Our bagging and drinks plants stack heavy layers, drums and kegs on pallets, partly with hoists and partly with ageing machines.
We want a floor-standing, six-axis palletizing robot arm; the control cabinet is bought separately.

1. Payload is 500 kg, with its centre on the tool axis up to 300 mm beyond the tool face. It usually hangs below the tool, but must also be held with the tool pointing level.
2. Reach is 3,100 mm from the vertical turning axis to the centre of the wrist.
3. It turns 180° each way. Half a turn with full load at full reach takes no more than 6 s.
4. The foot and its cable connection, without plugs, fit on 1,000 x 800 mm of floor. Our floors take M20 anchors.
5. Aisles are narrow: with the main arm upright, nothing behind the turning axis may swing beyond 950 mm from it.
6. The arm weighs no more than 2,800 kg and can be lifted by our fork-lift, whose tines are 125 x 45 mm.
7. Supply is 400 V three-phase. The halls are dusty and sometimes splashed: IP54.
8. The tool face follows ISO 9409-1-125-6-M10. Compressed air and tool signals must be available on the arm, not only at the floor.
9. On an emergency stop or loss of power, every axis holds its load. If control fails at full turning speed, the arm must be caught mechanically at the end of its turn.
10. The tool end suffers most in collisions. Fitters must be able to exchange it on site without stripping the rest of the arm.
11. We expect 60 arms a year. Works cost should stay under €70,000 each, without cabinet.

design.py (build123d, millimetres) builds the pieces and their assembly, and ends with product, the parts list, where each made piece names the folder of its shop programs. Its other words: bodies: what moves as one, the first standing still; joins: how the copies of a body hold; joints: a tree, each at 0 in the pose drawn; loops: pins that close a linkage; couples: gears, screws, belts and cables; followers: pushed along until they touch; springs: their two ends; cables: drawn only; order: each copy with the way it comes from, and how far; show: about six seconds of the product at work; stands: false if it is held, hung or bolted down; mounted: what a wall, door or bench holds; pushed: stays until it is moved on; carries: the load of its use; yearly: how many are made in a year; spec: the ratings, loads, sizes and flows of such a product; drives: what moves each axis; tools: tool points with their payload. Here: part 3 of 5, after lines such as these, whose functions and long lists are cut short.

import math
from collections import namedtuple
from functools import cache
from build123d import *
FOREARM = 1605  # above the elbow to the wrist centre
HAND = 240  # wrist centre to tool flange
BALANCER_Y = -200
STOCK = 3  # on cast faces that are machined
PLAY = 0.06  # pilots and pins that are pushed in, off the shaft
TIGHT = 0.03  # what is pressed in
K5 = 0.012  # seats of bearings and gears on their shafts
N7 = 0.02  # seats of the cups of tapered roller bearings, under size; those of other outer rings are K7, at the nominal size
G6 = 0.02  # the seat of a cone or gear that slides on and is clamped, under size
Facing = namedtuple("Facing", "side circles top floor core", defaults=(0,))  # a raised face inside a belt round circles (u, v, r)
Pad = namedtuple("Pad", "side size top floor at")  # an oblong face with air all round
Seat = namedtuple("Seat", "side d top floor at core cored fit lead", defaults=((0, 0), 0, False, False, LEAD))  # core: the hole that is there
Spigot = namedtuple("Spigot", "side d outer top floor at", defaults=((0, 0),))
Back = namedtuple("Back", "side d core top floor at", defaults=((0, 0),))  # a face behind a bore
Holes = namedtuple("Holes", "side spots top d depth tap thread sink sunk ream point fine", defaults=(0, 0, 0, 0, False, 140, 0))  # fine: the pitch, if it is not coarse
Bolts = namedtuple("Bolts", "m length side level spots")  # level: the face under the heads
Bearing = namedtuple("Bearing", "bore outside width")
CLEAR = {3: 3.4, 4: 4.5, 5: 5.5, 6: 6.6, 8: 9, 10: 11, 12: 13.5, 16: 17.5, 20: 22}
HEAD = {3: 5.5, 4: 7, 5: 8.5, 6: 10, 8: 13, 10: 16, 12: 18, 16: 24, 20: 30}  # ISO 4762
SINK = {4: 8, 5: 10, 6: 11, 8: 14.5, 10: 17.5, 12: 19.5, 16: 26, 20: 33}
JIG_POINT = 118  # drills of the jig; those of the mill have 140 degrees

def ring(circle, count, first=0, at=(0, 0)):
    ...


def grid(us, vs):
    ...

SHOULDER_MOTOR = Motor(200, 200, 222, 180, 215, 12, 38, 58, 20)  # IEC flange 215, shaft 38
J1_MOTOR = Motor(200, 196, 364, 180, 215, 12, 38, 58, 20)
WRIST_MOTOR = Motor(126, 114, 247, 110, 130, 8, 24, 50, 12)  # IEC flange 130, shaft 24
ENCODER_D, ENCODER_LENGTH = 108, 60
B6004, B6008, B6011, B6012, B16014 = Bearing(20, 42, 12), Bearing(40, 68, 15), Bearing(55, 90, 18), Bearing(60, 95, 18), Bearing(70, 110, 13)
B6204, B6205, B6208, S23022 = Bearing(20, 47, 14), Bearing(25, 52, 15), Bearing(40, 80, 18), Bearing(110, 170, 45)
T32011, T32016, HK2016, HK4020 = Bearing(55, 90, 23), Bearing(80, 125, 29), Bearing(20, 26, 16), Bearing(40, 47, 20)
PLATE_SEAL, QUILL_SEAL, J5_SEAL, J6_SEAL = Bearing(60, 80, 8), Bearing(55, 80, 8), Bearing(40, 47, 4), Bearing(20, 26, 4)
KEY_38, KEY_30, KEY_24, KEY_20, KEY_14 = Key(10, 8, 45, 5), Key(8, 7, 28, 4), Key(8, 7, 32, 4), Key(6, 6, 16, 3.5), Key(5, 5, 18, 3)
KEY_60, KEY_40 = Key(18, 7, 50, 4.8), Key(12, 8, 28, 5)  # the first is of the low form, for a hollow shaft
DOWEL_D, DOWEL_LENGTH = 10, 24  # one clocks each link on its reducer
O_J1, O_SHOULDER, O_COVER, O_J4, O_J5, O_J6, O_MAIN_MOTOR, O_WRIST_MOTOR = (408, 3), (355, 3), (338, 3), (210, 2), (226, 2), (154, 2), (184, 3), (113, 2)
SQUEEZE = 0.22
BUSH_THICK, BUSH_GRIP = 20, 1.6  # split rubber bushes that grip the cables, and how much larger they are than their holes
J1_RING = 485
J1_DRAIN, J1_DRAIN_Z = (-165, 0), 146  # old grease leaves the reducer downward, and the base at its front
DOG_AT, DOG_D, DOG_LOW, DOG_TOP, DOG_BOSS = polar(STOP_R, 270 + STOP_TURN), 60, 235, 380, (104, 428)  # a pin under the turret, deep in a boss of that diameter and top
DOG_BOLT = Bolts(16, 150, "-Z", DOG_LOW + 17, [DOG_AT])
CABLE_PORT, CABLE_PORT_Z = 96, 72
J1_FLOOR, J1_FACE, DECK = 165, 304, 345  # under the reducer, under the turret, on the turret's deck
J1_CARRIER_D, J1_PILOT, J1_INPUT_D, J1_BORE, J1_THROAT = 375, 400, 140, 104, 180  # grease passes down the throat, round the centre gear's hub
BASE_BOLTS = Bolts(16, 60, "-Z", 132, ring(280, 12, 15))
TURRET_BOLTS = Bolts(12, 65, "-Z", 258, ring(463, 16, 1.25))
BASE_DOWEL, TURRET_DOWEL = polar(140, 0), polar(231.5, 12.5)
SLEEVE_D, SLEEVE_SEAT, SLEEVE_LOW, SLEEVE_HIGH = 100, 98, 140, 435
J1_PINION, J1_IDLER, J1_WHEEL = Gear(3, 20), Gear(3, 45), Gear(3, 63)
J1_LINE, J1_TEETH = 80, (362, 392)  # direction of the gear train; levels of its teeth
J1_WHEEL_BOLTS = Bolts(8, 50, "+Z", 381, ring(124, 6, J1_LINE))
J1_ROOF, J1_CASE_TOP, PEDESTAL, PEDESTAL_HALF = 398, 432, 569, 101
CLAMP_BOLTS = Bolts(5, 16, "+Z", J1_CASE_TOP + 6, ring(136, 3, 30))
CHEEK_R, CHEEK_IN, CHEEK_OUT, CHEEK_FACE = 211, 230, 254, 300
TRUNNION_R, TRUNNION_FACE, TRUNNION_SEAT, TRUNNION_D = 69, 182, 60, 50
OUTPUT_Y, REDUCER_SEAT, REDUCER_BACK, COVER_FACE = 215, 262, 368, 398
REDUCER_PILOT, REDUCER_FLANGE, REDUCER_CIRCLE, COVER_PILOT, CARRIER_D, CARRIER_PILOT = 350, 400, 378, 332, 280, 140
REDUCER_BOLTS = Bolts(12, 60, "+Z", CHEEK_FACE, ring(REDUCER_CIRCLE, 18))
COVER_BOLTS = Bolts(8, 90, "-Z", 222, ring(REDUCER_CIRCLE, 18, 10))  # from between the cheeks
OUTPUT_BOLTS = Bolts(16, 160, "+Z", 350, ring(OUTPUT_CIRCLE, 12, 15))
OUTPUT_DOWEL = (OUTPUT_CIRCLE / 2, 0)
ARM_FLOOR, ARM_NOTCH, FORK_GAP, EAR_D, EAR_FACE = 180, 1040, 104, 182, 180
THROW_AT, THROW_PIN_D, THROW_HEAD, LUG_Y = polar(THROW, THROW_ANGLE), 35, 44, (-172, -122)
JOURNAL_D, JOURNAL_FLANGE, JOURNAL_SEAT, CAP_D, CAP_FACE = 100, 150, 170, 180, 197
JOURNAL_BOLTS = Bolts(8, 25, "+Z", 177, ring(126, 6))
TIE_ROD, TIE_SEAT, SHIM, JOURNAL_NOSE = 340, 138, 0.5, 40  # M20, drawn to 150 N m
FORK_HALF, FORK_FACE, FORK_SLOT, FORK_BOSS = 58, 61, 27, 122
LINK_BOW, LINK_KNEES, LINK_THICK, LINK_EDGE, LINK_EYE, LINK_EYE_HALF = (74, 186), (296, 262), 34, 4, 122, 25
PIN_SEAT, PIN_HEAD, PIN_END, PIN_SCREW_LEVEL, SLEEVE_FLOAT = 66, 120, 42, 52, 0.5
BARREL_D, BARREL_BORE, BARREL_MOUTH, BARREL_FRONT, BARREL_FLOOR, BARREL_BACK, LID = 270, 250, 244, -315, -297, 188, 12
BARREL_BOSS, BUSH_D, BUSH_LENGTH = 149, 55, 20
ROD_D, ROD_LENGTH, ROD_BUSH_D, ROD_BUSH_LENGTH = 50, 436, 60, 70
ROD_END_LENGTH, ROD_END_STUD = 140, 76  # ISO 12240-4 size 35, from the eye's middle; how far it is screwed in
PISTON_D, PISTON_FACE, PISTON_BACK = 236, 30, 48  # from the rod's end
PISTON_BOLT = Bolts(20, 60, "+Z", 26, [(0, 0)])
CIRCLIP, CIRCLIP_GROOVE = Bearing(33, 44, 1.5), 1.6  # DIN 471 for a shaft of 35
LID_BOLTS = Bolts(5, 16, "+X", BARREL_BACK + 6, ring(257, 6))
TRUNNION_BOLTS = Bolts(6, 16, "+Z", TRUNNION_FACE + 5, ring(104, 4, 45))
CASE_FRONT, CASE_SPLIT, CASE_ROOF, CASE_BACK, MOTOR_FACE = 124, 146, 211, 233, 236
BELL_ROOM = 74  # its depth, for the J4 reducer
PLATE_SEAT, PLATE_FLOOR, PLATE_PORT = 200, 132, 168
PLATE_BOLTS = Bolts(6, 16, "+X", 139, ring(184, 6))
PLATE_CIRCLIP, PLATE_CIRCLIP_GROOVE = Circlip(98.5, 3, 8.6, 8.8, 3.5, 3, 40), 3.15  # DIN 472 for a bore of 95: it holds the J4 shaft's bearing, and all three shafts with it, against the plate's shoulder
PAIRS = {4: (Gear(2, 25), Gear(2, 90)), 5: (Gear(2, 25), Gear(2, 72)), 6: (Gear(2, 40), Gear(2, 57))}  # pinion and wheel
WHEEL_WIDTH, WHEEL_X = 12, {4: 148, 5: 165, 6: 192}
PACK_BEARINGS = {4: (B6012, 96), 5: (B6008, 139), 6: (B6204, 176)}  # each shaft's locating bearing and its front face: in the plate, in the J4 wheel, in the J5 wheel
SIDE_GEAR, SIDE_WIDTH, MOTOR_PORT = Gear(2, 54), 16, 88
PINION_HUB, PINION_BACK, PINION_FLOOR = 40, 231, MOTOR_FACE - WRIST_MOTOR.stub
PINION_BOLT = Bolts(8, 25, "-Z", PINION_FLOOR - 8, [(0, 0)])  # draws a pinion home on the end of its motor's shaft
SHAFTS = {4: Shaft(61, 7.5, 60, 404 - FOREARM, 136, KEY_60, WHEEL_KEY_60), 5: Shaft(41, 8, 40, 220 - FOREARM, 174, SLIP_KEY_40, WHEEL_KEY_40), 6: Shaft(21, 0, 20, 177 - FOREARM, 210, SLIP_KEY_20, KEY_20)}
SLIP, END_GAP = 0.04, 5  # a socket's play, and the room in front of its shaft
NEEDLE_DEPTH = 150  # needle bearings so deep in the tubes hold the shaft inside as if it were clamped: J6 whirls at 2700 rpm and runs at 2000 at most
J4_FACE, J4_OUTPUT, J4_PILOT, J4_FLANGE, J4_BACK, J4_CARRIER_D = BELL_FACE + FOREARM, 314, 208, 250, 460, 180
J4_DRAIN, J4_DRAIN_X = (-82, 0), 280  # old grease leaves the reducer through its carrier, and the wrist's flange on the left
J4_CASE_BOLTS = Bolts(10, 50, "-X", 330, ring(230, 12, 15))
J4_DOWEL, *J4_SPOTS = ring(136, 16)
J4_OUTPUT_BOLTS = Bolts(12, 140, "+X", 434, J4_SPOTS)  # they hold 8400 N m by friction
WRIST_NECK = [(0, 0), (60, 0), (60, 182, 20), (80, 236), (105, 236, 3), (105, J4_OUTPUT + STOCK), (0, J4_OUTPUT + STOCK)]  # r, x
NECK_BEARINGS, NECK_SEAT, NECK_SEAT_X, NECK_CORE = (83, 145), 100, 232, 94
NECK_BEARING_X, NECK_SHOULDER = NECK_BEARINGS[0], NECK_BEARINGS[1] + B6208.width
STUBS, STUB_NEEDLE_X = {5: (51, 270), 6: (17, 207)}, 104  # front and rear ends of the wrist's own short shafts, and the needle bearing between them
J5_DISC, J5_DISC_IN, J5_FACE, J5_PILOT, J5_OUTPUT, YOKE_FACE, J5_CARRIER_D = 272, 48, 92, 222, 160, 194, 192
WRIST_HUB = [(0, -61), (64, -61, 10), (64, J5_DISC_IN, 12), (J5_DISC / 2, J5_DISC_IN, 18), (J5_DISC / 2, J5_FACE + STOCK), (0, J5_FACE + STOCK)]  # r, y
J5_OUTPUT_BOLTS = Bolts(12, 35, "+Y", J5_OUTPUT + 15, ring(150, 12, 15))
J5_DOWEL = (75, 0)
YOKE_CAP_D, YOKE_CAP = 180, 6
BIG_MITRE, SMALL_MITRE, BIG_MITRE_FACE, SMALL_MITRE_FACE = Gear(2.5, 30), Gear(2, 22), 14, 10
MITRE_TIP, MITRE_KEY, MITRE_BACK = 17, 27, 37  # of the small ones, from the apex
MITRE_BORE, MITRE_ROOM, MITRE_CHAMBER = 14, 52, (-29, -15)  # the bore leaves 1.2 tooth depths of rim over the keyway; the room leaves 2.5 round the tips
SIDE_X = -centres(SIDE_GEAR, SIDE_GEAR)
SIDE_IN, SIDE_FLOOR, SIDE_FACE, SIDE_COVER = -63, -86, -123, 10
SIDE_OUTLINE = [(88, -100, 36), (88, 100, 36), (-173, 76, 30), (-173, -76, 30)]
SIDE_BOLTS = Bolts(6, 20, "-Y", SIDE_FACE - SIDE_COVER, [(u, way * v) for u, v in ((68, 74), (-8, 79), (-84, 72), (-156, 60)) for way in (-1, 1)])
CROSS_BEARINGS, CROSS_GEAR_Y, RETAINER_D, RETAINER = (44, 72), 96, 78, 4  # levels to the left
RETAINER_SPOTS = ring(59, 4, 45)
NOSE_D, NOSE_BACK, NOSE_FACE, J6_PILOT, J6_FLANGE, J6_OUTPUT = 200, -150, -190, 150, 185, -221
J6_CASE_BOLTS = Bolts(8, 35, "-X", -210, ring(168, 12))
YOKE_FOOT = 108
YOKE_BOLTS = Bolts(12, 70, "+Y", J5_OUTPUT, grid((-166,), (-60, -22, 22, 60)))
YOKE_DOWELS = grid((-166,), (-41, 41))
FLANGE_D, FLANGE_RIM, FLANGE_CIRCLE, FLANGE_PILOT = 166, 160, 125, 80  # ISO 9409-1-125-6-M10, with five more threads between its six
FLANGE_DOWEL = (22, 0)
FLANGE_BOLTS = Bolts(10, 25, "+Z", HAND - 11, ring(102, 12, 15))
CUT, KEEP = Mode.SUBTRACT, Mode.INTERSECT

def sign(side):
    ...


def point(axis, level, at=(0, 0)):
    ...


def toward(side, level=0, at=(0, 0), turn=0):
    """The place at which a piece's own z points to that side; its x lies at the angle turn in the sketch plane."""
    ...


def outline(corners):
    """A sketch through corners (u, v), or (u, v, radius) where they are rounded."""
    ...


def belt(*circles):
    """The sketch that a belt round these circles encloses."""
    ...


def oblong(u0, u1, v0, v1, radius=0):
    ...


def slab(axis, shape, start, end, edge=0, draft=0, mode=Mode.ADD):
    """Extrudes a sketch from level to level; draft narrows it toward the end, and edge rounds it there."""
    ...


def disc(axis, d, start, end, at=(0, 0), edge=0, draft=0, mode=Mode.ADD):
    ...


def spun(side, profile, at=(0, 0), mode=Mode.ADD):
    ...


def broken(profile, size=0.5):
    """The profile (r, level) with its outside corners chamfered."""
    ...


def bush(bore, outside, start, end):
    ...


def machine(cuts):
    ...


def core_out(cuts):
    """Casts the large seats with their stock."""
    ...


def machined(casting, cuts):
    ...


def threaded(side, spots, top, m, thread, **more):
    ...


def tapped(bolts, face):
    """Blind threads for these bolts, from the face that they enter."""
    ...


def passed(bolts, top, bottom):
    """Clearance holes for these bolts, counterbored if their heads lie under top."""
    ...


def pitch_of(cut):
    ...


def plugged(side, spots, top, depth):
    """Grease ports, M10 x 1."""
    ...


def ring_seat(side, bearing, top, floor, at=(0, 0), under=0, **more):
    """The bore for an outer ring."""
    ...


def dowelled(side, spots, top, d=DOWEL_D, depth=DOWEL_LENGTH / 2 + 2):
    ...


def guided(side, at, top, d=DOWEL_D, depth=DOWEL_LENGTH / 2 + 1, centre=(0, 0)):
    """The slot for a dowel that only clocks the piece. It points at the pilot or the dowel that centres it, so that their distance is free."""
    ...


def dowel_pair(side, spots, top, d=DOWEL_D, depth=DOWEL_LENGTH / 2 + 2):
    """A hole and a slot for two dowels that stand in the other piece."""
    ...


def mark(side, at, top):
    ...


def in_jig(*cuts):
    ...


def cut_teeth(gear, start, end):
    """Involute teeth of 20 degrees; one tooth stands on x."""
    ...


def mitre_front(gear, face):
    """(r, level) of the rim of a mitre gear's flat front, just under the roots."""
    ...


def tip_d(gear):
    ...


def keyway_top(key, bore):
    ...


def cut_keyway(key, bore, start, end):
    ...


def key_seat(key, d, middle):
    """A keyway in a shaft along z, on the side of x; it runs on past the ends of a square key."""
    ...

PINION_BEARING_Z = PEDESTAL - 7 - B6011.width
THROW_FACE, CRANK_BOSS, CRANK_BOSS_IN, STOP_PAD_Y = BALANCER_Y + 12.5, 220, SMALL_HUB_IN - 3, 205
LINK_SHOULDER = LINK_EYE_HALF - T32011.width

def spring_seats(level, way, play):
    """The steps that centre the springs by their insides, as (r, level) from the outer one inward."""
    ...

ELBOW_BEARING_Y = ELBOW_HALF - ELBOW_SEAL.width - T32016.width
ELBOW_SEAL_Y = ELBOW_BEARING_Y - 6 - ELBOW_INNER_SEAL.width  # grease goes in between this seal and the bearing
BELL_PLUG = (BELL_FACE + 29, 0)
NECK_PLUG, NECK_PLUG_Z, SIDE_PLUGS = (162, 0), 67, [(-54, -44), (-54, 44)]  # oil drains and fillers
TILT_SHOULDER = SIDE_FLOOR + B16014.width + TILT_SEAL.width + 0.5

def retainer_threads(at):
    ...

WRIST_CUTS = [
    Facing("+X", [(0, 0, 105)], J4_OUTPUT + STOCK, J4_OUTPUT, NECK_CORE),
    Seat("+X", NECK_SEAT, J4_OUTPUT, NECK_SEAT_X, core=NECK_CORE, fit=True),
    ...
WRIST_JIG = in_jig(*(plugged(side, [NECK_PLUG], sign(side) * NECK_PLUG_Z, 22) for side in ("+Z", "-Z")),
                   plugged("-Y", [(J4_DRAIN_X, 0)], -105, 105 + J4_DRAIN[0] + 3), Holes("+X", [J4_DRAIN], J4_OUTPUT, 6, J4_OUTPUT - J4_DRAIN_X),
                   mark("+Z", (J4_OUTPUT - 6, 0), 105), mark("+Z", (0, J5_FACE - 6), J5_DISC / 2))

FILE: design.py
@cache
def wrist_body_casting():
    with BuildPart() as body:
        spun("X", WRIST_NECK)
        spun("Y", WRIST_HUB)
        disc("Y", B16014.bore + 12, -55, TILT_SHOULDER - STOCK)
        disc("Y", B16014.bore + 2 * STOCK, -55, SIDE_FLOOR - STOCK)
        for way in (-1, 1):
            disc("Z", 38, way * 45, way * NECK_PLUG_Z, NECK_PLUG, edge=2)
        disc("Y", 88, 70, -41, edge=4, mode=CUT)  # room of the mitre gears
        spun("X", [(0, 20), (42, 20), (42, 56), (NECK_CORE / 2, 63), (NECK_CORE / 2, J4_OUTPUT + 5), (0, J4_OUTPUT + 5)], mode=CUT)
        core_out(WRIST_CUTS)
    return body.part


def make_wrist_body():
    return machined(wrist_body_casting(), WRIST_CUTS + WRIST_JIG)


SIDE_AT = (SIDE_X, 0)
TILT_CUTS = [
    Pad("-Y", (262, 200), SIDE_FACE - STOCK, SIDE_FACE, (-42, 0)),
    ring_seat("-Y", B16014, SIDE_FLOOR, SIDE_IN + 1, core=B16014.outside - 2 * STOCK, cored=True),
    Seat("-Y", RETAINER_D + 4, SIDE_FLOOR - STOCK, SIDE_FLOOR, SIDE_AT, B6204.outside - 2 * STOCK),
    ring_seat("-Y", B6204, SIDE_FLOOR, -10, SIDE_AT, core=B6204.outside - 2 * STOCK, cored=True),
    Back("-Y", MITRE_ROOM, B6204.outside, *MITRE_CHAMBER, SIDE_AT),
    retainer_threads(SIDE_AT),
    tapped(SIDE_BOLTS, SIDE_FACE),
    Facing("-X", [(0, 0, NOSE_D / 2 - 4)], NOSE_FACE - STOCK, NOSE_FACE, J6_PILOT - 2 * STOCK),
    Seat("-X", J6_PILOT, NOSE_FACE, -158, core=MITRE_ROOM + 2, cored=True, fit=True),
    tapped(J6_CASE_BOLTS, NOSE_FACE),
    Pad("+Y", (44, 150), YOKE_FOOT + STOCK, YOKE_FOOT, (-166, 0)),
    tapped(YOKE_BOLTS, YOKE_FOOT),
    dowelled("+Y", YOKE_DOWELS, YOKE_FOOT, 10, 15),
]
TILT_JIG = in_jig(mark("+Z", (NOSE_FACE + 8, 0), NOSE_D / 2))


@cache
def tilt_housing_casting():
    with BuildPart() as housing:
        slab("Y", outline(SIDE_OUTLINE), SIDE_FACE - STOCK, SIDE_IN, edge=8)
        spun("X", [(0, NOSE_FACE - STOCK), (NOSE_D / 2 - 4, NOSE_FACE - STOCK), (NOSE_D / 2 - 4, NOSE_FACE + 1), (NOSE_D / 2, NOSE_FACE + 1, 2), (NOSE_D / 2, NOSE_BACK, 3), (84, -141), (0, -141)])
        slab("Y", belt((*SIDE_AT, 30.5), (-140, 0, 44)), SIDE_IN - 5, 34, edge=8)
        slab("Y", oblong(-188, -144, -75, 75, 6), 55, YOKE_FOOT + STOCK)
        slab("X", oblong(SIDE_IN - 24, SIDE_IN - 9, -12, 12, 3), SIDE_OUTLINE[0][0] - 5, SIDE_OUTLINE[0][0] + 6, edge=2)  # pad beside the neck
        slab("Y", belt((0, 0, 64), (*SIDE_AT, 58.5)), SIDE_FACE - 5, SIDE_FLOOR - STOCK, mode=CUT)  # room of the spur pair
        disc("Y", 122, SIDE_FLOOR - 5, SIDE_FLOOR, mode=CUT)
        disc("X", MITRE_ROOM + 2, -170, SIDE_X + 22, edge=22, mode=CUT)
        core_out(TILT_CUTS)
    return housing.part


def make_tilt_housing():
    return machined(tilt_housing_casting(), TILT_CUTS + TILT_JIG)


YOKE_CUTS = [
    Facing("-Y", [(0, 0, 48)], J5_OUTPUT - 4 - STOCK, J5_OUTPUT - 4),
    Spigot("-Y", 90 - PLAY, 204, J5_OUTPUT - 4, J5_OUTPUT),
    Pad("-Y", (44, 150), YOKE_FOOT - STOCK, YOKE_FOOT, (-166, 0)),
    *dowel_pair("-Y", YOKE_DOWELS, YOKE_FOOT, 10, 13),
    guided("-Y", J5_DOWEL, J5_OUTPUT),
    Seat("+Y", 10, YOKE_FACE, YOKE_FACE - YOKE_CAP - 3, (0, -YOKE_CAP_D / 2)),  # for levering the cap out
    Seat("+Y", YOKE_CAP_D, YOKE_FACE, YOKE_FACE - YOKE_CAP, fit=True),
    passed(J5_OUTPUT_BOLTS, YOKE_FACE - YOKE_CAP, J5_OUTPUT),
    passed(YOKE_BOLTS, YOKE_FACE - 10, YOKE_FOOT),
]
YOKE_JIG = in_jig(mark("+Z", (0, J5_OUTPUT + 8), 113))


@cache
def yoke_casting():
    with BuildPart() as yoke:
        slab("Y", belt((0, 0, 113), (-176, 76, 12), (-176, -76, 12)), J5_OUTPUT + 2, YOKE_FACE, edge=4, draft=1.5)
        spun("Y", [(116, YOKE_FACE), (230, YOKE_FACE - 36), (230, YOKE_FACE + 5), (116, YOKE_FACE + 5)], mode=CUT)
        disc("Y", 198, J5_OUTPUT + 4, J5_OUTPUT - STOCK, draft=3)
        disc("Y", 96, J5_OUTPUT, J5_OUTPUT - 4 - STOCK, draft=3)
        slab("Y", oblong(-187, -144, -75, 75, 6), J5_OUTPUT + 3, YOKE_FOOT - STOCK, draft=1.5)
    return yoke.part


def make_yoke():
    return machined(yoke_casting(), YOKE_CUTS + YOKE_JIG)


SIDE_SINK = 2.24 * SIDE_BOLTS.m
SIDE_COVER_CUTS = in_jig(plugged("+Z", SIDE_PLUGS, SIDE_COVER, SIDE_COVER + 6))


def make_side_cover():
    with BuildPart() as cover:
        slab("Z", outline(SIDE_OUTLINE), 0, SIDE_COVER)
        with Locations(*((u, v, SIDE_COVER) for u, v in SIDE_BOLTS.spots)):
            CounterSinkHole(CLEAR[6] / 2, SIDE_SINK / 2 + 0.1, counter_sink_angle=90)
        machine(SIDE_COVER_CUTS)
    return cover.part


# ================================================================ turned pieces and gears, about z; profiles are (r, level)
def steps(*stages):
    """Part of a profile from (diameter, first level, last level), one stage after the other."""
    return [(d / 2, level) for d, *levels in stages for level in levels]


def axial(bolts):
    return bolts._replace(side="+Z")


def turned(profile, cuts=()):
    with BuildPart() as piece:
        spun("Z", profile)
        machine(cuts)
    return piece.part


def geared(profile, gear, teeth, keyway=None, cuts=()):
    with BuildPart() as piece:
        spun("Z", profile)
        cut_teeth(gear, *teeth)
        if keyway:
            cut_keyway(*keyway)
        machine(cuts)
    return piece.part


CABLE_SLEEVE = broken(steps((SLEEVE_SEAT + 0.05, SLEEVE_LOW, J1_FLOOR), (SLEEVE_D, J1_FLOOR, SLEEVE_HIGH), (90, SLEEVE_HIGH, SLEEVE_LOW)))


def make_cable_sleeve():
    return turned(CABLE_SLEEVE)


STOP_DOG = broken(steps((DOG_D - PLAY, DOG_LOW, DOG_TOP), (CLEAR[DOG_BOLT.m], DOG_TOP, DOG_BOLT.level), (SINK[DOG_BOLT.m], DOG_BOLT.level, DOG_LOW)), 1)


def make_stop_dog():
    return turned(STOP_DOG)


CLAMP_TOP = SLEEVE_HIGH + 3 + BUSH_THICK
CABLE_CLAMP = broken(steps((150, J1_CASE_TOP, CLAMP_BOLTS.level), (116, CLAMP_BOLTS.level, CLAMP_TOP), (CABLE_PORT, CLAMP_TOP, CLAMP_TOP - BUSH_THICK), (J1_BORE, CLAMP_TOP - BUSH_THICK, J1_CASE_TOP)))
CABLE_CLAMP_CUTS = [passed(CLAMP_BOLTS, CLAMP_BOLTS.level, J1_CASE_TOP)]


def make_cable_clamp():
    """Turns with the turret and holds the looms, so that they twist freely in the sleeve and rub nowhere."""
    return turned(CABLE_CLAMP, CABLE_CLAMP_CUTS)


J1_INPUT_TOP = DECK + 5
CENTRE_GEAR = broken(steps((160, DECK + 1, J1_TEETH[0]), (tip_d(J1_WHEEL), *J1_TEETH), (J1_BORE, J1_TEETH[1], J1_INPUT_TOP), (J1_INPUT_D, J1_INPUT_TOP, DECK + 1)))
CENTRE_GEAR_CUTS = [passed(J1_WHEEL_BOLTS._replace(spots=ring(124, 6)), J1_TEETH[1], J1_INPUT_TOP)]


def make_centre_gear():
    return geared(CENTRE_GEAR, J1_WHEEL, J1_TEETH, cuts=CENTRE_GEAR_CUTS)


J1_JOURNAL = ((B6205.bore + K5, DECK - B6205.width, DECK), (32, DECK, J1_TEETH[0]))
IDLER_TOP = J1_ROOF + B6205.width
IDLER = broken(steps(*J1_JOURNAL, (tip_d(J1_IDLER), *J1_TEETH), (32, J1_TEETH[1], J1_ROOF), (B6205.bore + K5, J1_ROOF, IDLER_TOP), (0, IDLER_TOP, DECK - B6205.width)))


def make_idler():
    return geared(IDLER, J1_IDLER, J1_TEETH)


SOCKET_D, SOCKET_TOP, SOCKET_FLOOR = 62, PINION_BEARING_Z + B6011.width, PEDESTAL - J1_MOTOR.stub - 6
J1_PINION_PROFILE = broken(steps(*J1_JOURNAL, (tip_d(J1_PINION), *J1_TEETH), (SOCKET_D, J1_TEETH[1], PINION_BEARING_Z), (B6011.bore + K5, PINION_BEARING_Z, SOCKET_TOP),
                                 (J1_MOTOR.shaft + 0.02, SOCKET_TOP, SOCKET_FLOOR), (0, SOCKET_FLOOR, DECK - B6205.width)))
J1_PINION_KEYWAY = (KEY_38, J1_MOTOR.shaft, SOCKET_FLOOR + 5, SOCKET_TOP + 1)
J1_PINION_RELIEF = (51, J1_TEETH[1], J1_TEETH[1] + 24)  # the hob runs out in it


def make_j1_pinion():
    """Runs in two bearings of its own; the motor's shaft only plugs into it."""
    with BuildPart() as pinion:
        spun("Z", J1_PINION_PROFILE)
        spun("Z", bush(J1_PINION_RELIEF[0], 2 * SOCKET_D, *J1_PINION_RELIEF[1:]), mode=CUT)
        cut_teeth(J1_PINION, *J1_TEETH)
        cut_keyway(*J1_PINION_KEYWAY)
    return pinion.part


def pinion_teeth(n):
    return WHEEL_X[n] - 1, WHEEL_X[n] + WHEEL_WIDTH + 1


def pinion_front(n):
    return min(pinion_teeth(n)[0], PINION_BOLT.level)


def pinion_profile(n):
    (front, back), end = pinion_teeth(n), pinion_front(n)
    return broken(steps(*[(PINION_HUB, end, front)] * (end < front), (tip_d(PAIRS[n][0]), front, back), (PINION_HUB, back, PINION_BACK),
                        (WRIST_MOTOR.shaft + 0.02, PINION_BACK, PINION_FLOOR), (0, PINION_FLOOR, end)))


PINION_KEYWAY = (KEY_24, WRIST_MOTOR.shaft, PINION_FLOOR + 2, PINION_BACK + 1)


def pinion_cuts(n):
    return [passed(PINION_BOLT, pinion_front(n), PINION_FLOOR)]


def wrist_pinion(n):
    return geared(pinion_profile(n), PAIRS[n][0], pinion_teeth(n), PINION_KEYWAY, pinion_cuts(n))


def make_j4_pinion():
    return wrist_pinion(4)


def make_j5_pinion():
    return wrist_pinion(5)


def make_j6_pinion():
    return wrist_pinion(6)


# The wheels of the long shafts are keyed and shrunk on against their bearings; all spur gears of the wrist have ground flanks and run in oil
Wheel = namedtuple("Wheel", "gear bore key teeth front back recess", defaults=((), ()))  # what stands before and behind the teeth, as (diameter, first level, last level); the seat of the next shaft's bearing
WHEEL_TEETH = {n: (x, x + WHEEL_WIDTH) for n, x in WHEEL_X.items()}
WHEEL_FRONT = {n: x + b.width for n, (b, x) in PACK_BEARINGS.items()}
RECESS = {n - 1: (b.outside - N7, x) for n, (b, x) in PACK_BEARINGS.items()}
WHEEL_HUBS = {4: ([(70, WHEEL_FRONT[4], WHEEL_FRONT[4] + 5), (84, WHEEL_FRONT[4] + 5, WHEEL_X[4])], [], RECESS[4]),
              5: ([(48, WHEEL_FRONT[5], WHEEL_FRONT[5] + 2), (56, WHEEL_FRONT[5] + 2, WHEEL_X[5])], [(62, WHEEL_TEETH[5][1], WHEEL_FRONT[6] - 1)], RECESS[5]),
              6: ([(28, WHEEL_FRONT[6], WHEEL_X[6])], [(34, WHEEL_TEETH[6][1], SHAFTS[6].back)])}
WHEELS = {n: Wheel(PAIRS[n][1], s.seat - N7, s.wheel_key, WHEEL_TEETH[n], *WHEEL_HUBS[n]) for n, s in SHAFTS.items()}
WHEELS["side"] = Wheel(SIDE_GEAR, B6204.bore, KEY_20, (CROSS_GEAR_Y, CROSS_GEAR_Y + SIDE_WIDTH), [(28, CROSS_BEARINGS[1] + B6204.width, CROSS_GEAR_Y)])


def wheel_stages(w):
    return [*w.front, (tip_d(w.gear), *w.teeth), *w.back]


def wheel_profile(w):
    stages = wheel_stages(w)
    first, last = stages[0][1], stages[-1][2]
    inside = [(w.recess[0], last, w.recess[1]), (w.bore, w.recess[1], first)] if w.recess else [(w.bore, last, first)]
    return broken(steps(*stages, *inside))


def wheel_keyway(w):
    stages = wheel_stages(w)
    return w.key, round(w.bore), stages[0][1] - 1, stages[-1][2] + 1


def wheel(w):
    return geared(wheel_profile(w), w.gear, w.teeth, wheel_keyway(w))


def make_j4_wheel():
    return wheel(WHEELS[4])


def make_j5_wheel():
    return wheel(WHEELS[5])


def make_j6_wheel():
    return wheel(WHEELS[6])


def make_side_gear():
    return wheel(WHEELS["side"])


# The three long shafts: the lengths that are ground at front and rear, and the middles of their keys.
# They are too long for the lathe, so the lead-ins are in the bores that go onto them
J5_NEEDLE_X = SHAFTS[4].back - NEEDLE_DEPTH
J6_NEEDLES = (SHAFTS[5].front + NEEDLE_DEPTH - HK2016.width, SHAFTS[5].back - NEEDLE_DEPTH)
SHAFT_SEATS = {4: (J4_BACK - FOREARM - SHAFTS[4].front + 8, SHAFTS[4].back - PACK_BEARINGS[4][1] + 16), 5: (60, SHAFTS[5].back - J5_NEEDLE_X + 6),
               6: (J6_NEEDLES[0] + HK2016.width - SHAFTS[6].front + 6, SHAFTS[6].back - J6_NEEDLES[1] + 6)}
SHAFT_KEYS = {n: (s.front + 4 + s.key.length / 2, WHEEL_FRONT[n] + s.wheel_key.length / 2 + 2 * (s.wheel_key.form == "A")) for n, s in SHAFTS.items()}


def needle_seat(bearing, mouth, floor, seal=0):
    """The seat of a needle bearing and its seal deep in a tube, and the bore through which it slides there, as (diameter, first level, last level)."""
    start = floor + math.copysign(bearing.width + seal + 2, mouth - floor)
    return [(bearing.outside - TIGHT, *sorted((floor, start))), (bearing.outside, *sorted((start, mouth)))]


NEEDLE_SEATS = {4: needle_seat(HK4020, SHAFTS[4].back, J5_NEEDLE_X, J5_SEAL.width), 6: [],
                5: needle_seat(HK2016, SHAFTS[5].front, SHAFTS[5].front + NEEDLE_DEPTH) + needle_seat(HK2016, SHAFTS[5].back, J6_NEEDLES[1], J6_SEAL.width)}


def shaft_keys(n):
    return zip((SHAFTS[n].key, SHAFTS[n].wheel_key), SHAFT_KEYS[n])


def shaft_cuts(n):
    return [key_seat(size, SHAFTS[n].seat, middle) for size, middle in shaft_keys(n)]

def long_shaft(n):
    s, (front, rear) = SHAFTS[n], SHAFT_SEATS[n]
    bore, seat = s.stock - 2 * s.wall if s.wall else 0, s.seat + K5
    with BuildPart() as shaft:
        spun("Z", steps((seat, s.front, s.front + front), (s.stock, s.front + front, s.back - rear), (seat, s.back - rear, s.back), (bore, s.back, s.front)))
        for seat in NEEDLE_SEATS[n]:
            disc("Z", *seat, mode=CUT)
        machine(shaft_cuts(n))
    return shaft.part


def make_j4_shaft():
    return long_shaft(4)


def make_j5_shaft():
    return long_shaft(5)


def make_j6_shaft():
    return long_shaft(6)


SOCKET_FLOORS = {n: s.front + FOREARM - END_GAP for n, s in SHAFTS.items()}
STUB_HEAD, STUB_ROOM, STUB_BORE = 34, 37, 24  # the socket of the J6 stub, and its room in the J5 stub; the bore of the J5 stub
STUB_SEAL_X, STUB_KEY_X = STUB_NEEDLE_X - J6_SEAL.width, STUBS[5][0] + 2 + KEY_40.length / 2
J5_STUB_PROFILE = broken(steps((B6208.bore + K5, STUBS[5][0], NECK_SHOULDER), (50, NECK_SHOULDER, NECK_SHOULDER + 2), (QUILL_SEAL.bore, NECK_SHOULDER + 2, STUBS[5][1]),
                               (SHAFTS[5].seat + SLIP, STUBS[5][1], SOCKET_FLOORS[5]), (STUB_ROOM, SOCKET_FLOORS[5], NECK_SHOULDER + 4), (STUB_BORE, NECK_SHOULDER + 4, STUB_NEEDLE_X + HK2016.width),
                               (HK2016.outside - TIGHT, STUB_NEEDLE_X + HK2016.width, STUBS[5][0])))
J5_STUB_CUTS = [key_seat(KEY_40, B6208.bore, STUB_KEY_X)]
MITRE_END = ((MITRE_BORE + K5, MITRE_TIP, MITRE_BACK + 1),)  # the mitre bears on the ring behind it, not on this step
MITRE_KEYWAY = key_seat(KEY_14, MITRE_BORE, MITRE_KEY)
J6_STUB_PROFILE = broken(steps(*MITRE_END, (B6004.bore + K5, MITRE_BACK + 1, NECK_SHOULDER + 7), (STUB_HEAD, NECK_SHOULDER + 7, STUBS[6][1]),
                               (SHAFTS[6].seat + SLIP, STUBS[6][1], SOCKET_FLOORS[6]), (0, SOCKET_FLOORS[6], MITRE_TIP)))
STUB_KEYWAYS = {n: (SHAFTS[n].key, SHAFTS[n].seat, SOCKET_FLOORS[n] + 4, STUBS[n][1] + 1) for n in STUBS}


def stub(n, profile, cuts):
    with BuildPart() as shaft:
        spun("Z", profile)
        cut_keyway(*STUB_KEYWAYS[n])
        machine(cuts)
    return shaft.part


def make_j5_stub():
    """Carries the J5 mitre pinion; the long J5 shaft slides in its socket."""
    return stub(5, J5_STUB_PROFILE, J5_STUB_CUTS)


def make_j6_stub():
    """Carries the first J6 mitre; the long J6 shaft slides in its socket."""
    return stub(6, J6_STUB_PROFILE, [MITRE_KEYWAY])


QUILL_BORE, QUILL_END = 74, J4_OUTPUT - 6.2  # trapped between its shoulder and the spigot of the J4 reducer
QUILL_SEAL_X = STUBS[5][1] - QUILL_SEAL.width - 6
QUILL = broken(steps((NECK_CORE - 4, NECK_BEARING_X, NECK_SEAT_X), (NECK_SEAT + TIGHT, NECK_SEAT_X, QUILL_END), (QUILL_SEAL.outside, QUILL_END, QUILL_SEAL_X),
                     (QUILL_BORE, QUILL_SEAL_X, NECK_SHOULDER), (B6208.outside, NECK_SHOULDER, NECK_BEARING_X)))
NECK_SPACER = broken(bush(B6208.bore + 0.1, 50, NECK_BEARING_X + B6208.width, NECK_BEARINGS[1]))


def make_quill():
    """Carries the two bearings of the J5 stub down the wrist's neck, and the seal that keeps the wrist's oil in."""
    return turned(QUILL)


def make_neck_spacer():
    return turned(NECK_SPACER)


MITRE_SPACER = broken(bush(B6204.bore + 0.1, 27, MITRE_BACK, CROSS_BEARINGS[0]))


def make_mitre_spacer():
    """Takes a mitre gear's thrust to the bearing; it is lapped at assembly to set the backlash."""
    return turned(MITRE_SPACER)


END_SCREW = Bolts(8, 16, "+Z", CROSS_GEAR_Y + SIDE_WIDTH + 2, [(0, 0)])  # with a washer, it clamps the side gear against the bearing
CROSS_END = CROSS_GEAR_Y + SIDE_WIDTH - 0.5
CROSS_SHAFT = broken(steps(*MITRE_END, (20 + K5, MITRE_BACK + 1, CROSS_BEARINGS[0] + B6204.width), (26, CROSS_BEARINGS[0] + B6204.width, CROSS_BEARINGS[1]),
                           (20 + K5, CROSS_BEARINGS[1], CROSS_END), (0, CROSS_END, MITRE_TIP)))
CROSS_KEY = CROSS_GEAR_Y + 4
CROSS_SHAFT_CUTS = [tapped(END_SCREW, CROSS_END), MITRE_KEYWAY, key_seat(KEY_20, 20, CROSS_KEY)]


def make_cross_shaft():
    return turned(CROSS_SHAFT, CROSS_SHAFT_CUTS)


RETAINER_BORE, RETAINER_SINK = 40, 2.24 * 4


def make_retainer():
    with BuildPart() as retainer:
        spun("Z", bush(RETAINER_BORE, RETAINER_D, 0, RETAINER))
        with Locations(*((u, v, RETAINER) for u, v in RETAINER_SPOTS)):
            CounterSinkHole(CLEAR[4] / 2, RETAINER_SINK / 2 + 0.1, counter_sink_angle=90)
    return retainer.part


PLATE_SHOULDER = PACK_BEARINGS[4][1]
PLATE_SEAL_X = PLATE_SHOULDER - 2 - PLATE_SEAL.width
PLATE_FRONT = PLATE_SEAL_X - 4
PLATE_GROOVE = (PLATE_CIRCLIP.d, WHEEL_FRONT[4], WHEEL_FRONT[4] + PLATE_CIRCLIP_GROOVE)
PLATE_MOUTH = WHEEL_FRONT[4] + 9
BEARING_PLATE = broken(steps((120, PLATE_FRONT, PLATE_FLOOR), (PLATE_SEAT - PLAY, PLATE_FLOOR, CASE_SPLIT), (B6012.outside + 1, CASE_SPLIT, PLATE_MOUTH), (B6012.outside - N7, PLATE_MOUTH, PLATE_SHOULDER),
                             (86, PLATE_SHOULDER, PLATE_SHOULDER - 2), (PLATE_SEAL.outside, PLATE_SHOULDER - 2, PLATE_SEAL_X), (70, PLATE_SEAL_X, PLATE_FRONT)))
BEARING_PLATE_CUTS = [passed(axial(PLATE_BOLTS), CASE_SPLIT, PLATE_FLOOR)]


def bearing_plate_blank():
    with BuildPart() as plate:
        spun("Z", BEARING_PLATE)
        disc("Z", *PLATE_GROOVE, mode=CUT)
    return plate.part


def make_bearing_plate():
    return machined(bearing_plate_blank(), BEARING_PLATE_CUTS)


FLANGE_BACK = -J6_OUTPUT
TOOL_FLANGE = broken(steps((60 - PLAY, FLANGE_BACK - 4, FLANGE_BACK), (FLANGE_D, FLANGE_BACK, HAND - 5), (FLANGE_RIM - 0.03, HAND - 5, HAND), (FLANGE_PILOT, HAND, HAND - 8), (0, HAND - 8, FLANGE_BACK - 4)))
TOOL_PIN, *TOOL_THREADS = ring(FLANGE_CIRCLE, 12)
TOOL_FLANGE_CUTS = [passed(FLANGE_BOLTS, HAND, FLANGE_BACK), dowelled("+Z", [TOOL_PIN], HAND, 10, 12), guided("-Z", FLANGE_DOWEL, FLANGE_BACK - 4, depth=DOWEL_LENGTH / 2)]
TOOL_FLANGE_JIG = in_jig(
    threaded("+Z", TOOL_THREADS, HAND, 10, HAND - FLANGE_BACK + 3),  # eleven M10 hold 3900 N m by friction
    mark("-Y", (0, FLANGE_BACK + 7), -FLANGE_D / 2),
)


def make_tool_flange():
    return turned(TOOL_FLANGE, TOOL_FLANGE_CUTS + TOOL_FLANGE_JIG)


JOURNAL_TOP = JOURNAL_SEAT + 16
JOURNAL = broken(steps((JOURNAL_NOSE, 0, ELBOW_SEAL_Y - 2), (T32016.bore - G6, ELBOW_SEAL_Y - 2, ELBOW_BEARING_Y + T32016.width), (JOURNAL_D - PLAY, ELBOW_BEARING_Y + T32016.width, JOURNAL_SEAT + SHIM),
                       (JOURNAL_FLANGE, JOURNAL_SEAT + SHIM, JOURNAL_TOP), (56, JOURNAL_TOP, TIE_SEAT), (22, TIE_SEAT, 0)))
JOURNAL_CUTS = [passed(JOURNAL_BOLTS, JOURNAL_TOP, JOURNAL_SEAT + SHIM)]


def make_journal():
    """The noses of the two meet in the middle and are lapped to suit the shims, so that the tie rod clamps journal on journal and not through the rollers."""
    return turned(JOURNAL, JOURNAL_CUTS)


SHIM_BORE = JOURNAL_D + 1


def make_journal_shim():
    """Its thickness is chosen at assembly: it sets the play of the elbow's bearings and centres the forearm."""
    with BuildPart() as shim:
        spun("Z", bush(SHIM_BORE, JOURNAL_FLANGE, 0, SHIM))
        with Locations(*JOURNAL_BOLTS.spots):
            Hole(CLEAR[JOURNAL_BOLTS.m] / 2)
    return shim.part


ELBOW_CAP = broken([*steps((JOURNAL_FLANGE - 0.08, JOURNAL_TOP + 4, EAR_FACE), (CAP_D, EAR_FACE, CAP_FACE - 3)), (CAP_D / 2 - 3, CAP_FACE), (0, CAP_FACE), (0, JOURNAL_TOP + 4)])


def make_elbow_cap():
    return turned(ELBOW_CAP)


YOKE_CAP_PROFILE = broken(bush(0, YOKE_CAP_D + 0.08, YOKE_FACE - YOKE_CAP, YOKE_FACE))


def make_yoke_cap():
    return turned(YOKE_CAP_PROFILE)


PIN_TOP = FORK_FACE + 7
PIN_BOLT = Bolts(16, 40, "+Z", PIN_SCREW_LEVEL, [(0, 0)])
LINK_PIN = broken(steps((PIN_HEAD, -PIN_TOP, -FORK_FACE), (PIN_SEAT + 0.05, -FORK_FACE, -LINK_EYE_HALF), (T32011.bore - 0.02, -LINK_EYE_HALF, PIN_END), (0, PIN_END, -PIN_TOP)), 1)
LINK_PIN_CUTS = [tapped(PIN_BOLT, PIN_END)]
LINK_SLEEVE = broken(steps((PIN_SEAT - PLAY, LINK_EYE_HALF, FORK_FACE + SLEEVE_FLOAT), (PIN_HEAD, FORK_FACE + SLEEVE_FLOAT, PIN_TOP), (SINK[16] + 2, PIN_TOP, PIN_SCREW_LEVEL),
                           (CLEAR[16], PIN_SCREW_LEVEL, PIN_END + 2), (T32011.bore + 0.04, PIN_END + 2, LINK_EYE_HALF)), 1)


def make_link_pin():
    """Is pressed into the left side of its fork, up to its head."""
    return turned(LINK_PIN, LINK_PIN_CUTS)


LINK_SPACER = broken(bush(T32011.bore + 0.1, PIN_SEAT, -LINK_SHOULDER, LINK_SHOULDER))


def make_link_spacer():
    """Lies between the two cones, so that the bolt clamps them without loading the rollers; it is lapped to set their play."""
    return turned(LINK_SPACER)


def make_link_sleeve():
    """Slides in the right side of the fork, with its head clear of it, so that the bolt always clamps the cones."""
    return turned(LINK_SLEEVE)


TRUNNION_TOP = TRUNNION_FACE + 12
TRUNNION_PIN = broken(steps((TRUNNION_D - 0.03, BARREL_BOSS - BUSH_LENGTH + 1, BARREL_BOSS + 0.3), (TRUNNION_SEAT - PLAY, BARREL_BOSS + 0.3, TRUNNION_FACE),
                            (2 * TRUNNION_R - 2, TRUNNION_FACE, TRUNNION_TOP), (0, TRUNNION_TOP, BARREL_BOSS - BUSH_LENGTH + 1)), 1)
TRUNNION_PIN_CUTS = [passed(TRUNNION_BOLTS, TRUNNION_TOP, TRUNNION_FACE)]


def make_trunnion():
    return turned(TRUNNION_PIN, TRUNNION_PIN_CUTS)


CIRCLIP_Y = 2 * BALANCER_Y - THROW_FACE - 0.2 - CIRCLIP_GROOVE  # behind the rod end
THROW_END = CIRCLIP_Y - 3
THROW_PIN = broken(steps((THROW_PIN_D - 0.03, THROW_END, LUG_Y[1] - 2), (THROW_HEAD, LUG_Y[1] - 2, LUG_Y[1] + 4), (0, LUG_Y[1] + 4, THROW_END)), 1)
THROW_GROOVE = (CIRCLIP.bore, CIRCLIP_Y, CIRCLIP_Y + CIRCLIP_GROOVE)


def make_throw_pin():
    with BuildPart() as pin:
        spun("Z", THROW_PIN)
        spun("Z", bush(THROW_GROOVE[0], THROW_HEAD, *THROW_GROOVE[1:]), mode=CUT)
    return pin.part


PISTON = broken([*steps((80, -12, 12)), *spring_seats(PISTON_FACE, -1, 1)[::-1], *steps(
    (PISTON_D, PISTON_FACE, PISTON_BACK), (SINK[20] + 3, PISTON_BACK, PISTON_BOLT.level), (CLEAR[20], PISTON_BOLT.level, 0), (ROD_D + PLAY, 0, -12))], 1)


def make_piston():
    return turned(PISTON)


ROD_CUTS = [tapped(PISTON_BOLT, 0)._replace(point=JIG_POINT), threaded("-Z", [(0, 0)], -ROD_LENGTH, 36, ROD_END_STUD + 5, point=JIG_POINT)]


def make_piston_rod():
    return turned(bush(0, ROD_D, -ROD_LENGTH, 0), ROD_CUTS)


BARREL_LID = broken([*steps((BARREL_MOUTH - 0.2, BARREL_BACK - 3, BARREL_BACK), (BARREL_D, BARREL_BACK, BARREL_BACK + LID - 2)), (BARREL_D / 2 - 2, BARREL_BACK + LID), (0, BARREL_BACK + LID), (0, BARREL_BACK - 3)])
BARREL_LID_CUTS = [passed(axial(LID_BOLTS), BARREL_BACK + LID, BARREL_BACK),
                   plugged("+Z", [(0, 0)], BARREL_BACK + LID, LID + 9)._replace(thread=LID + 6, point=JIG_POINT)]  # for grease; it also takes the jack screw that bears the springs while the rod's pin goes in or out


def make_barrel_lid():
    return turned(BARREL_LID, BARREL_LID_CUTS)


# ================================================================ bought parts
KEY_AF = {3: 2.5, 4: 3, 5: 4, 6: 5, 8: 6, 10: 8, 12: 10, 16: 14, 20: 17}


def socket_screw(profile, across, top, depth):
    with BuildPart() as screw:
        spun("Z", profile)
        with BuildSketch(Plane.XY.offset(top)):
            RegularPolygon(across / 2, 6, major_radius=False)
        extrude(amount=-depth, mode=CUT)
    return screw.part


def shank(m, length):
    return [(0, -length), (m / 2 - 0.5, -length), (m / 2, 0.5 - length)]


@cache
def cap_screw(m, length):
    r = HEAD[m] / 2
    return socket_screw([*shank(m, length), (m / 2, 0), (r, 0), (r, 0.9 * m), (0.89 * r, m), (0, m)], KEY_AF[m], m, 0.55 * m)


@cache
def sunk_screw(m, length):
    return socket_screw([*shank(m, length), (m / 2, -0.62 * m), (1.12 * m, 0), (0, 0)], {4: 2.5, 6: 4}[m], 0, 0.4 * m)


@cache
def button_screw(m, length):
    r = {4: 3.8, 5: 4.75, 8: 7}[m]
    return socket_screw([*shank(m, length), (m / 2, 0), (r, 0), (r - 0.1, 0.15 * m), (0.4 * m, 0.55 * m), (0, 0.55 * m)], {4: 2.5, 5: 3, 8: 5}[m], 0.55 * m, 0.35 * m)


@cache
def set_screw(m, length):
    return socket_screw([*shank(m, length), (m / 2, 0), (0, 0)], m / 2, 0, 0.5 * m)


def nut_m20():
    with BuildPart() as nut:
        with BuildSketch():
            RegularPolygon(15, 6, major_radius=False)
            Circle(10, mode=CUT)
        extrude(amount=18)
        spun("Z", [(10, 18), (14.1, 18), (12, 24), (10, 24)])  # collar with the locking ring
    return nut.part


@cache
def dowel(d, length):
    return turned(broken(bush(0, d, 0, length), 0.1 * d))


@cache
def key(size):
    """Lies along z on a shaft's side x; x = 0 is the keyway's floor."""
    with BuildPart() as feather:
        r, half = size.width / 2, size.length / 2
        slab("X", belt((0, r - half, r), (0, half - r, r)) if size.form == "A" else oblong(-r, r, -half, half), 0, size.height)
    return feather.part


def race(b, play=0):
    r, middle = b.bore / 2 + 0.16 * (b.outside - b.bore) + play, b.width / 2
    return [(r, 0), (r, middle - 2 - play), (r + 2, middle - 2 - play), (r + 2, middle + 2 + play), (r, middle + 2 + play), (r, b.width)]


@cache
def inner_ring(b):
    return turned([*race(b), (b.bore / 2, b.width), (b.bore / 2, 0)])


@cache
def outer_ring(b):
    return turned(broken([*race(b, 0.1), (b.outside / 2, b.width), (b.outside / 2, 0)], 0.3))


@cache
def taper_ring(b, cup):
    """Cone or cup of a tapered roller bearing; the cone's wide face is at z = width."""
    small, large = (b.bore / 2 + k * (b.outside - b.bore) / 2 for k in (0.42, 0.72))
    return turned([(small + 0.05, 0), (b.outside / 2, 0), (b.outside / 2, b.width - 3), (large + 0.05, b.width - 3)] if cup else
                  [(b.bore / 2, 0), (small, 0), (large - 0.1, b.width - 3), (large - 3, b.width), (b.bore / 2, b.width)])


@cache
def lip_seal(b):
    r, out = b.bore / 2, b.outside / 2
    k = min(1, b.width / 8, (out - r) / 10)  # the small ones are drawn to scale
    return turned([(out, 0), (out, b.width), (r + 2 * k, b.width), (r, 3 * k), (r + 3 * k, 2 * k), (r + 4 * k, b.width - 2 * k), (out - 2 * k, b.width - 2 * k), (out - 2 * k, 0)])


@cache
def o_ring(size):
    with BuildPart() as seal:
        Torus(sum(size) / 2, size[1] / 2)
    return seal.part


def o_depth(size):
    return size[1] * (1 - SQUEEZE)


def o_groove(side, size, face):
    """A groove in a face that looks to that side."""
    middle = sum(size)
    spun(side[-1], bush(middle - 1.35 * size[1], middle + 1.35 * size[1], face, face - sign(side) * o_depth(size)), mode=CUT)


def o_placed(side, size, face, at=(0, 0)):
    return toward(side, face - sign(side) * o_depth(size) / 2, at)


def threads_of(cuts):
    return [{"male": False, "d": c.tap, "pitch": pitch_of(c), "from": point(c.side, c.top, at), "to": point(c.side, c.top - sign(c.side) * c.thread, at)}
            for c in cuts if isinstance(c, Holes) and c.tap for at in c.spots]


def motor_rooms(motor):
    """Levels and sizes inside a motor: the rotor's room, the brake's room, and where the encoder starts."""
    end = motor.length - (0 if motor is SHOULDER_MOTOR else 0.12 * motor.length)
    return (motor.foot + 15, round(0.72 * end)), (round(0.76 * end), round(0.96 * end)), round(end), round(0.27 * motor.body) * 2


def motor_sockets(motor):
    """Where the power and the encoder cable end, in the motor's own coordinates."""
    if motor is SHOULDER_MOTOR:
        return [(x, -motor.body / 2 - 8, 120) for x in (-18, 18)]
    return [(motor.body / 2 + 14, way * round(0.15 * motor.body), motor.length - 58) for way in (-1, 1)]


@cache
def motor_case(motor):
    """Housing and stator. The flange face is z = 0, the shaft points to -z."""
    half, flange, (rotor, brake, end, bore) = motor.body / 2, motor.flange / 2, motor_rooms(motor)
    with BuildPart() as case:
        slab("Z", oblong(-flange, flange, -flange, flange, 0.06 * motor.flange), 0, motor.foot)
        if motor is SHOULDER_MOTOR:
            slab("Z", oblong(-half + 1, half - 1, -half + 1, half - 1), motor.foot, motor.length)
            for u, v in grid((-1, 1), (-1, 1)):
                slab("Z", oblong(*sorted((u * 63, u * 130)), *sorted((v * 63, v * 130)), 12), motor.foot, motor.length, mode=CUT)
                disc("Z", 12, motor.length - 1, motor.length + 2, (u * 88, v * 50))
                disc("Z", 12, motor.length - 1, motor.length + 2, (u * 50, v * 88))
            slab("Z", oblong(58, 76, -25, 25, 3), motor.length - 1, motor.length + 14)
            for x, y, z in motor_sockets(motor):
                slab("Z", oblong(x - 13, x + 13, y - 9, 5 - half, 5), z, z + 50)
            slab("Y", oblong(-48, 48, 40, motor.length - 22, 6), half, half - 5, mode=CUT)
            slab("Y", oblong(-14, 14, 30, 110), half - 6, half - 2)
        else:
            with BuildSketch(Plane.XY.offset(motor.foot)):
                RegularPolygon(half, 8, major_radius=False, rotation=22.5)
                fillet(vertices(), 6)
                if motor is WRIST_MOTOR:  # flutes over the flange's screws
                    with PolarLocations(half + 16, 4, 45):
                        Circle(23, mode=CUT)
            extrude(amount=motor.length - motor.foot)
            for x, y, z in motor_sockets(motor):
                slab("Z", belt((half - 4, y, 8), (x + 4, y, 8)), z, z + 44, edge=3)
        disc("Z", motor.pilot - PLAY, 0, -3.5)
        spun("Z", steps((motor.shaft + 2.1, -4, rotor[0]), (bore + 1, *rotor), (motor.shaft + 2.1, rotor[1], brake[0]), (bore + 20, *brake), (20.1, brake[1], end),
                        *([(bore + 20, end, motor.length + 1), (0, motor.length + 1, -4)] if end < motor.length else [(0, end, -4)])), mode=CUT)
        machine([Holes("+Z", ring(motor.circle, 4, 45), motor.foot, CLEAR[motor.m], motor.foot + 1)])
        o_groove("-Z", O_WRIST_MOTOR if motor is WRIST_MOTOR else O_MAIN_MOTOR, 0)
    return case.part


def motor_key(motor):
    size = KEY_24 if motor is WRIST_MOTOR else KEY_38
    return size, 3 + size.length / 2 - motor.stub


ROTOR_THREAD = tapped(PINION_BOLT._replace(level=PINION_BOLT.level - MOTOR_FACE), -WRIST_MOTOR.stub)  # DIN 332 D


@cache
def motor_rotor(motor):
    (rotor, brake, end, bore), (size, middle) = motor_rooms(motor), motor_key(motor)
    return turned(broken(steps((motor.shaft, -motor.stub, -3), (motor.shaft + 2, -3, rotor[0] + 0.2), (bore, rotor[0] + 0.2, rotor[1] - 0.2), (motor.shaft + 2, rotor[1] - 0.2, brake[1] - 1),
                               (20, brake[1] - 1, end + 12), (0, end + 12, -motor.stub))), [key_seat(size, motor.shaft, middle), *[ROTOR_THREAD] * (motor is WRIST_MOTOR)])


@cache
def motor_brake(motor):
    _, brake, _, bore = motor_rooms(motor)
    return turned(bush(motor.shaft + 2.4, bore + 20, *brake))


@cache
def motor_encoder(motor):
    _, _, end, bore = motor_rooms(motor)
    d, top, edge = (ENCODER_D, end + ENCODER_LENGTH, 8) if motor is SHOULDER_MOTOR else (bore + 20, motor.length, 0.5)
    return turned([(10.2, end), (d / 2, end), (d / 2, top, edge), (0, top), (0, end + 13), (10.2, end + 13)])


# Cycloidal reducers: the case, the carrier on its main bearings, and the input. Discs and pins are not drawn.
Reducer = namedtuple("Reducer", "axis case carrier input case_cuts carrier_cuts input_cuts grooves")


def nested(d, levels, inside):
    gap, (a, b, c, e) = (0 if inside else 0.1), levels
    way = math.copysign(gap, e - a)
    stages = steps((d + 2 * gap, a, b - way), (d + 12 + 2 * gap, b - way, c + way), (d + 2 * gap, c + way, e))
    return stages if inside else stages[::-1]


J1_REDUCER = Reducer(
    "Z",
    [*steps((442, 185, 245), (J1_RING, 245, J1_FACE), (J1_PILOT - PLAY, J1_FACE, J1_FACE + 7)), *nested(J1_CARRIER_D - PLAY, (185, 205, 290, J1_FACE + 7), False)],
    [*nested(J1_CARRIER_D - PLAY, (J1_FLOOR, 205, 290, J1_FACE + 6), True), *nested(J1_INPUT_D - PLAY, (200, 230, 280, J1_FACE + 6), False), *steps((J1_BORE, 199, J1_FLOOR))],
    [*nested(J1_INPUT_D - PLAY, (200.5, 230, 280, J1_INPUT_TOP), True), *steps((J1_BORE, J1_INPUT_TOP, 200.5))],
    [passed(TURRET_BOLTS, 245, J1_FACE), dowelled("+Z", [TURRET_DOWEL], J1_FACE)], [tapped(BASE_BOLTS, J1_FLOOR), dowelled("-Z", [BASE_DOWEL], J1_FLOOR), Holes("-Z", [J1_DRAIN], J1_FLOOR, 8, J1_FACE + 7 - J1_FLOOR)],
    [tapped(J1_WHEEL_BOLTS, J1_INPUT_TOP)], [("+Z", O_J1, J1_FACE)])
SHOULDER_SOCKET = COVER_FACE - SHOULDER_MOTOR.stub - 2
SHOULDER_REDUCER = Reducer(
    "Z",
    [*steps((REDUCER_PILOT - PLAY, OUTPUT_Y + 3, REDUCER_SEAT), (REDUCER_FLANGE, REDUCER_SEAT, CHEEK_FACE), (COVER_PILOT - PLAY, CHEEK_FACE, CHEEK_FACE + 6), (316, CHEEK_FACE + 6, REDUCER_BACK - 4)),
     *nested(CARRIER_D, (OUTPUT_Y + 3, 232, 350, REDUCER_BACK - 4), False)],
    [*steps((CARRIER_PILOT - PLAY, OUTPUT_Y - 5, OUTPUT_Y)), *nested(CARRIER_D, (OUTPUT_Y, 232, 350, REDUCER_BACK), True), *steps((62.2, REDUCER_BACK, 329.9)), *nested(36, (274.9, 280, 300, 329.9), False), (0, 274.9), (0, OUTPUT_Y - 5)],
    [*nested(36, (275, 280, 300, 330), True), *steps((62, 330, COVER_FACE - 7), (SHOULDER_MOTOR.shaft, COVER_FACE - 7, SHOULDER_SOCKET), (0, SHOULDER_SOCKET, 275))],
    [passed(REDUCER_BOLTS, CHEEK_FACE, REDUCER_SEAT), Holes("+Z", COVER_BOLTS.spots, CHEEK_FACE, CLEAR[8], 39)],
    [passed(OUTPUT_BOLTS, REDUCER_BACK, OUTPUT_Y), dowelled("-Z", [OUTPUT_DOWEL], OUTPUT_Y), plugged("-Z", [(0, 0)], OUTPUT_Y - 5, 66)],
    [Pad("+Z", (8, KEY_38.width - 4), COVER_FACE, SHOULDER_SOCKET, (keyway_top(KEY_38, SHOULDER_MOTOR.shaft) - 6, 0))], [("-Z", O_SHOULDER, REDUCER_SEAT), ("+Z", O_COVER, CHEEK_FACE)])
J4_SOCKET, J4_BORE, J4_CASE_BACK = SOCKET_FLOORS[4], 50, J4_FACE + BELL_ROOM - 4

J4_REDUCER = Reducer(
    "X",
    [*steps((J4_FLANGE, J4_OUTPUT + 5, J4_FACE), (J4_PILOT - PLAY, J4_FACE, J4_FACE + 48), (J4_PILOT - 11, J4_FACE + 48, J4_CASE_BACK)), *nested(J4_CARRIER_D, (J4_OUTPUT + 5, 330, 405, J4_CASE_BACK), False)],
    [*steps((NECK_SEAT - PLAY, J4_OUTPUT - 6, J4_OUTPUT), (200, J4_OUTPUT, J4_OUTPUT + 4)), *nested(J4_CARRIER_D, (J4_OUTPUT + 4, 330, 405, J4_CASE_BACK), True), *steps((166, J4_CASE_BACK, J4_BACK - 3)),
     *nested(84, (339.9, 350, 430, J4_BACK - 3), False), *steps((J4_BORE, 339.9, J4_OUTPUT - 6))],
    [*nested(84, (340, 350, 430, J4_BACK), True), *steps((SHAFTS[4].seat + SLIP, J4_BACK, J4_SOCKET), (J4_BORE, J4_SOCKET, 340))],
    [passed(J4_CASE_BOLTS, J4_OUTPUT + 5, J4_FACE), Holes("-Z", [(BELL_PLUG[0] + FOREARM, 0)], -J4_PILOT / 2, 6, 9)],
    [passed(J4_OUTPUT_BOLTS, J4_BACK - 3, J4_OUTPUT), dowelled("-X", [J4_DOWEL], J4_OUTPUT), Holes("-X", [J4_DRAIN], J4_OUTPUT, 6, 30), Holes("-Y", [(J4_OUTPUT + 28, 0)], -J4_CARRIER_D / 2 - 6, 6, 14)],
    [Pad("+X", (8, KEY_60.width - 4), J4_BACK, J4_SOCKET, (keyway_top(KEY_60, 60) - 6, 0))], [("+X", O_J4, J4_FACE)])
J5_INPUT_D, J5_KEY, J5_INPUT_END = 30, 45, 30
# The mitre gears slide onto the inputs of J5 and J6 over their keys; a washer and a screw in the DIN 332 D centre thread clamp each against the shoulder
J5_WASHER, J6_WASHER = Bearing(13, 37, 3), Bearing(5.5, 18, 2)
J5_END_SCREW = Bolts(12, 30, "-Z", mitre_front(BIG_MITRE, BIG_MITRE_FACE)[1] - J5_WASHER.width, [(0, 0)])
J6_END_SCREW = Bolts(5, 16, "-Z", mitre_front(SMALL_MITRE, SMALL_MITRE_FACE)[1] - J6_WASHER.width, [(0, 0)])
J5_INPUT_THREAD = tapped(J5_END_SCREW._replace(side="-Y"), J5_INPUT_END)._replace(sink=CLEAR[12], sunk=9.5)
J6_INPUT_THREAD = tapped(J6_END_SCREW._replace(side="+X", level=SIDE_X - J6_END_SCREW.level), SIDE_X - MITRE_TIP)._replace(sink=CLEAR[5], sunk=4)
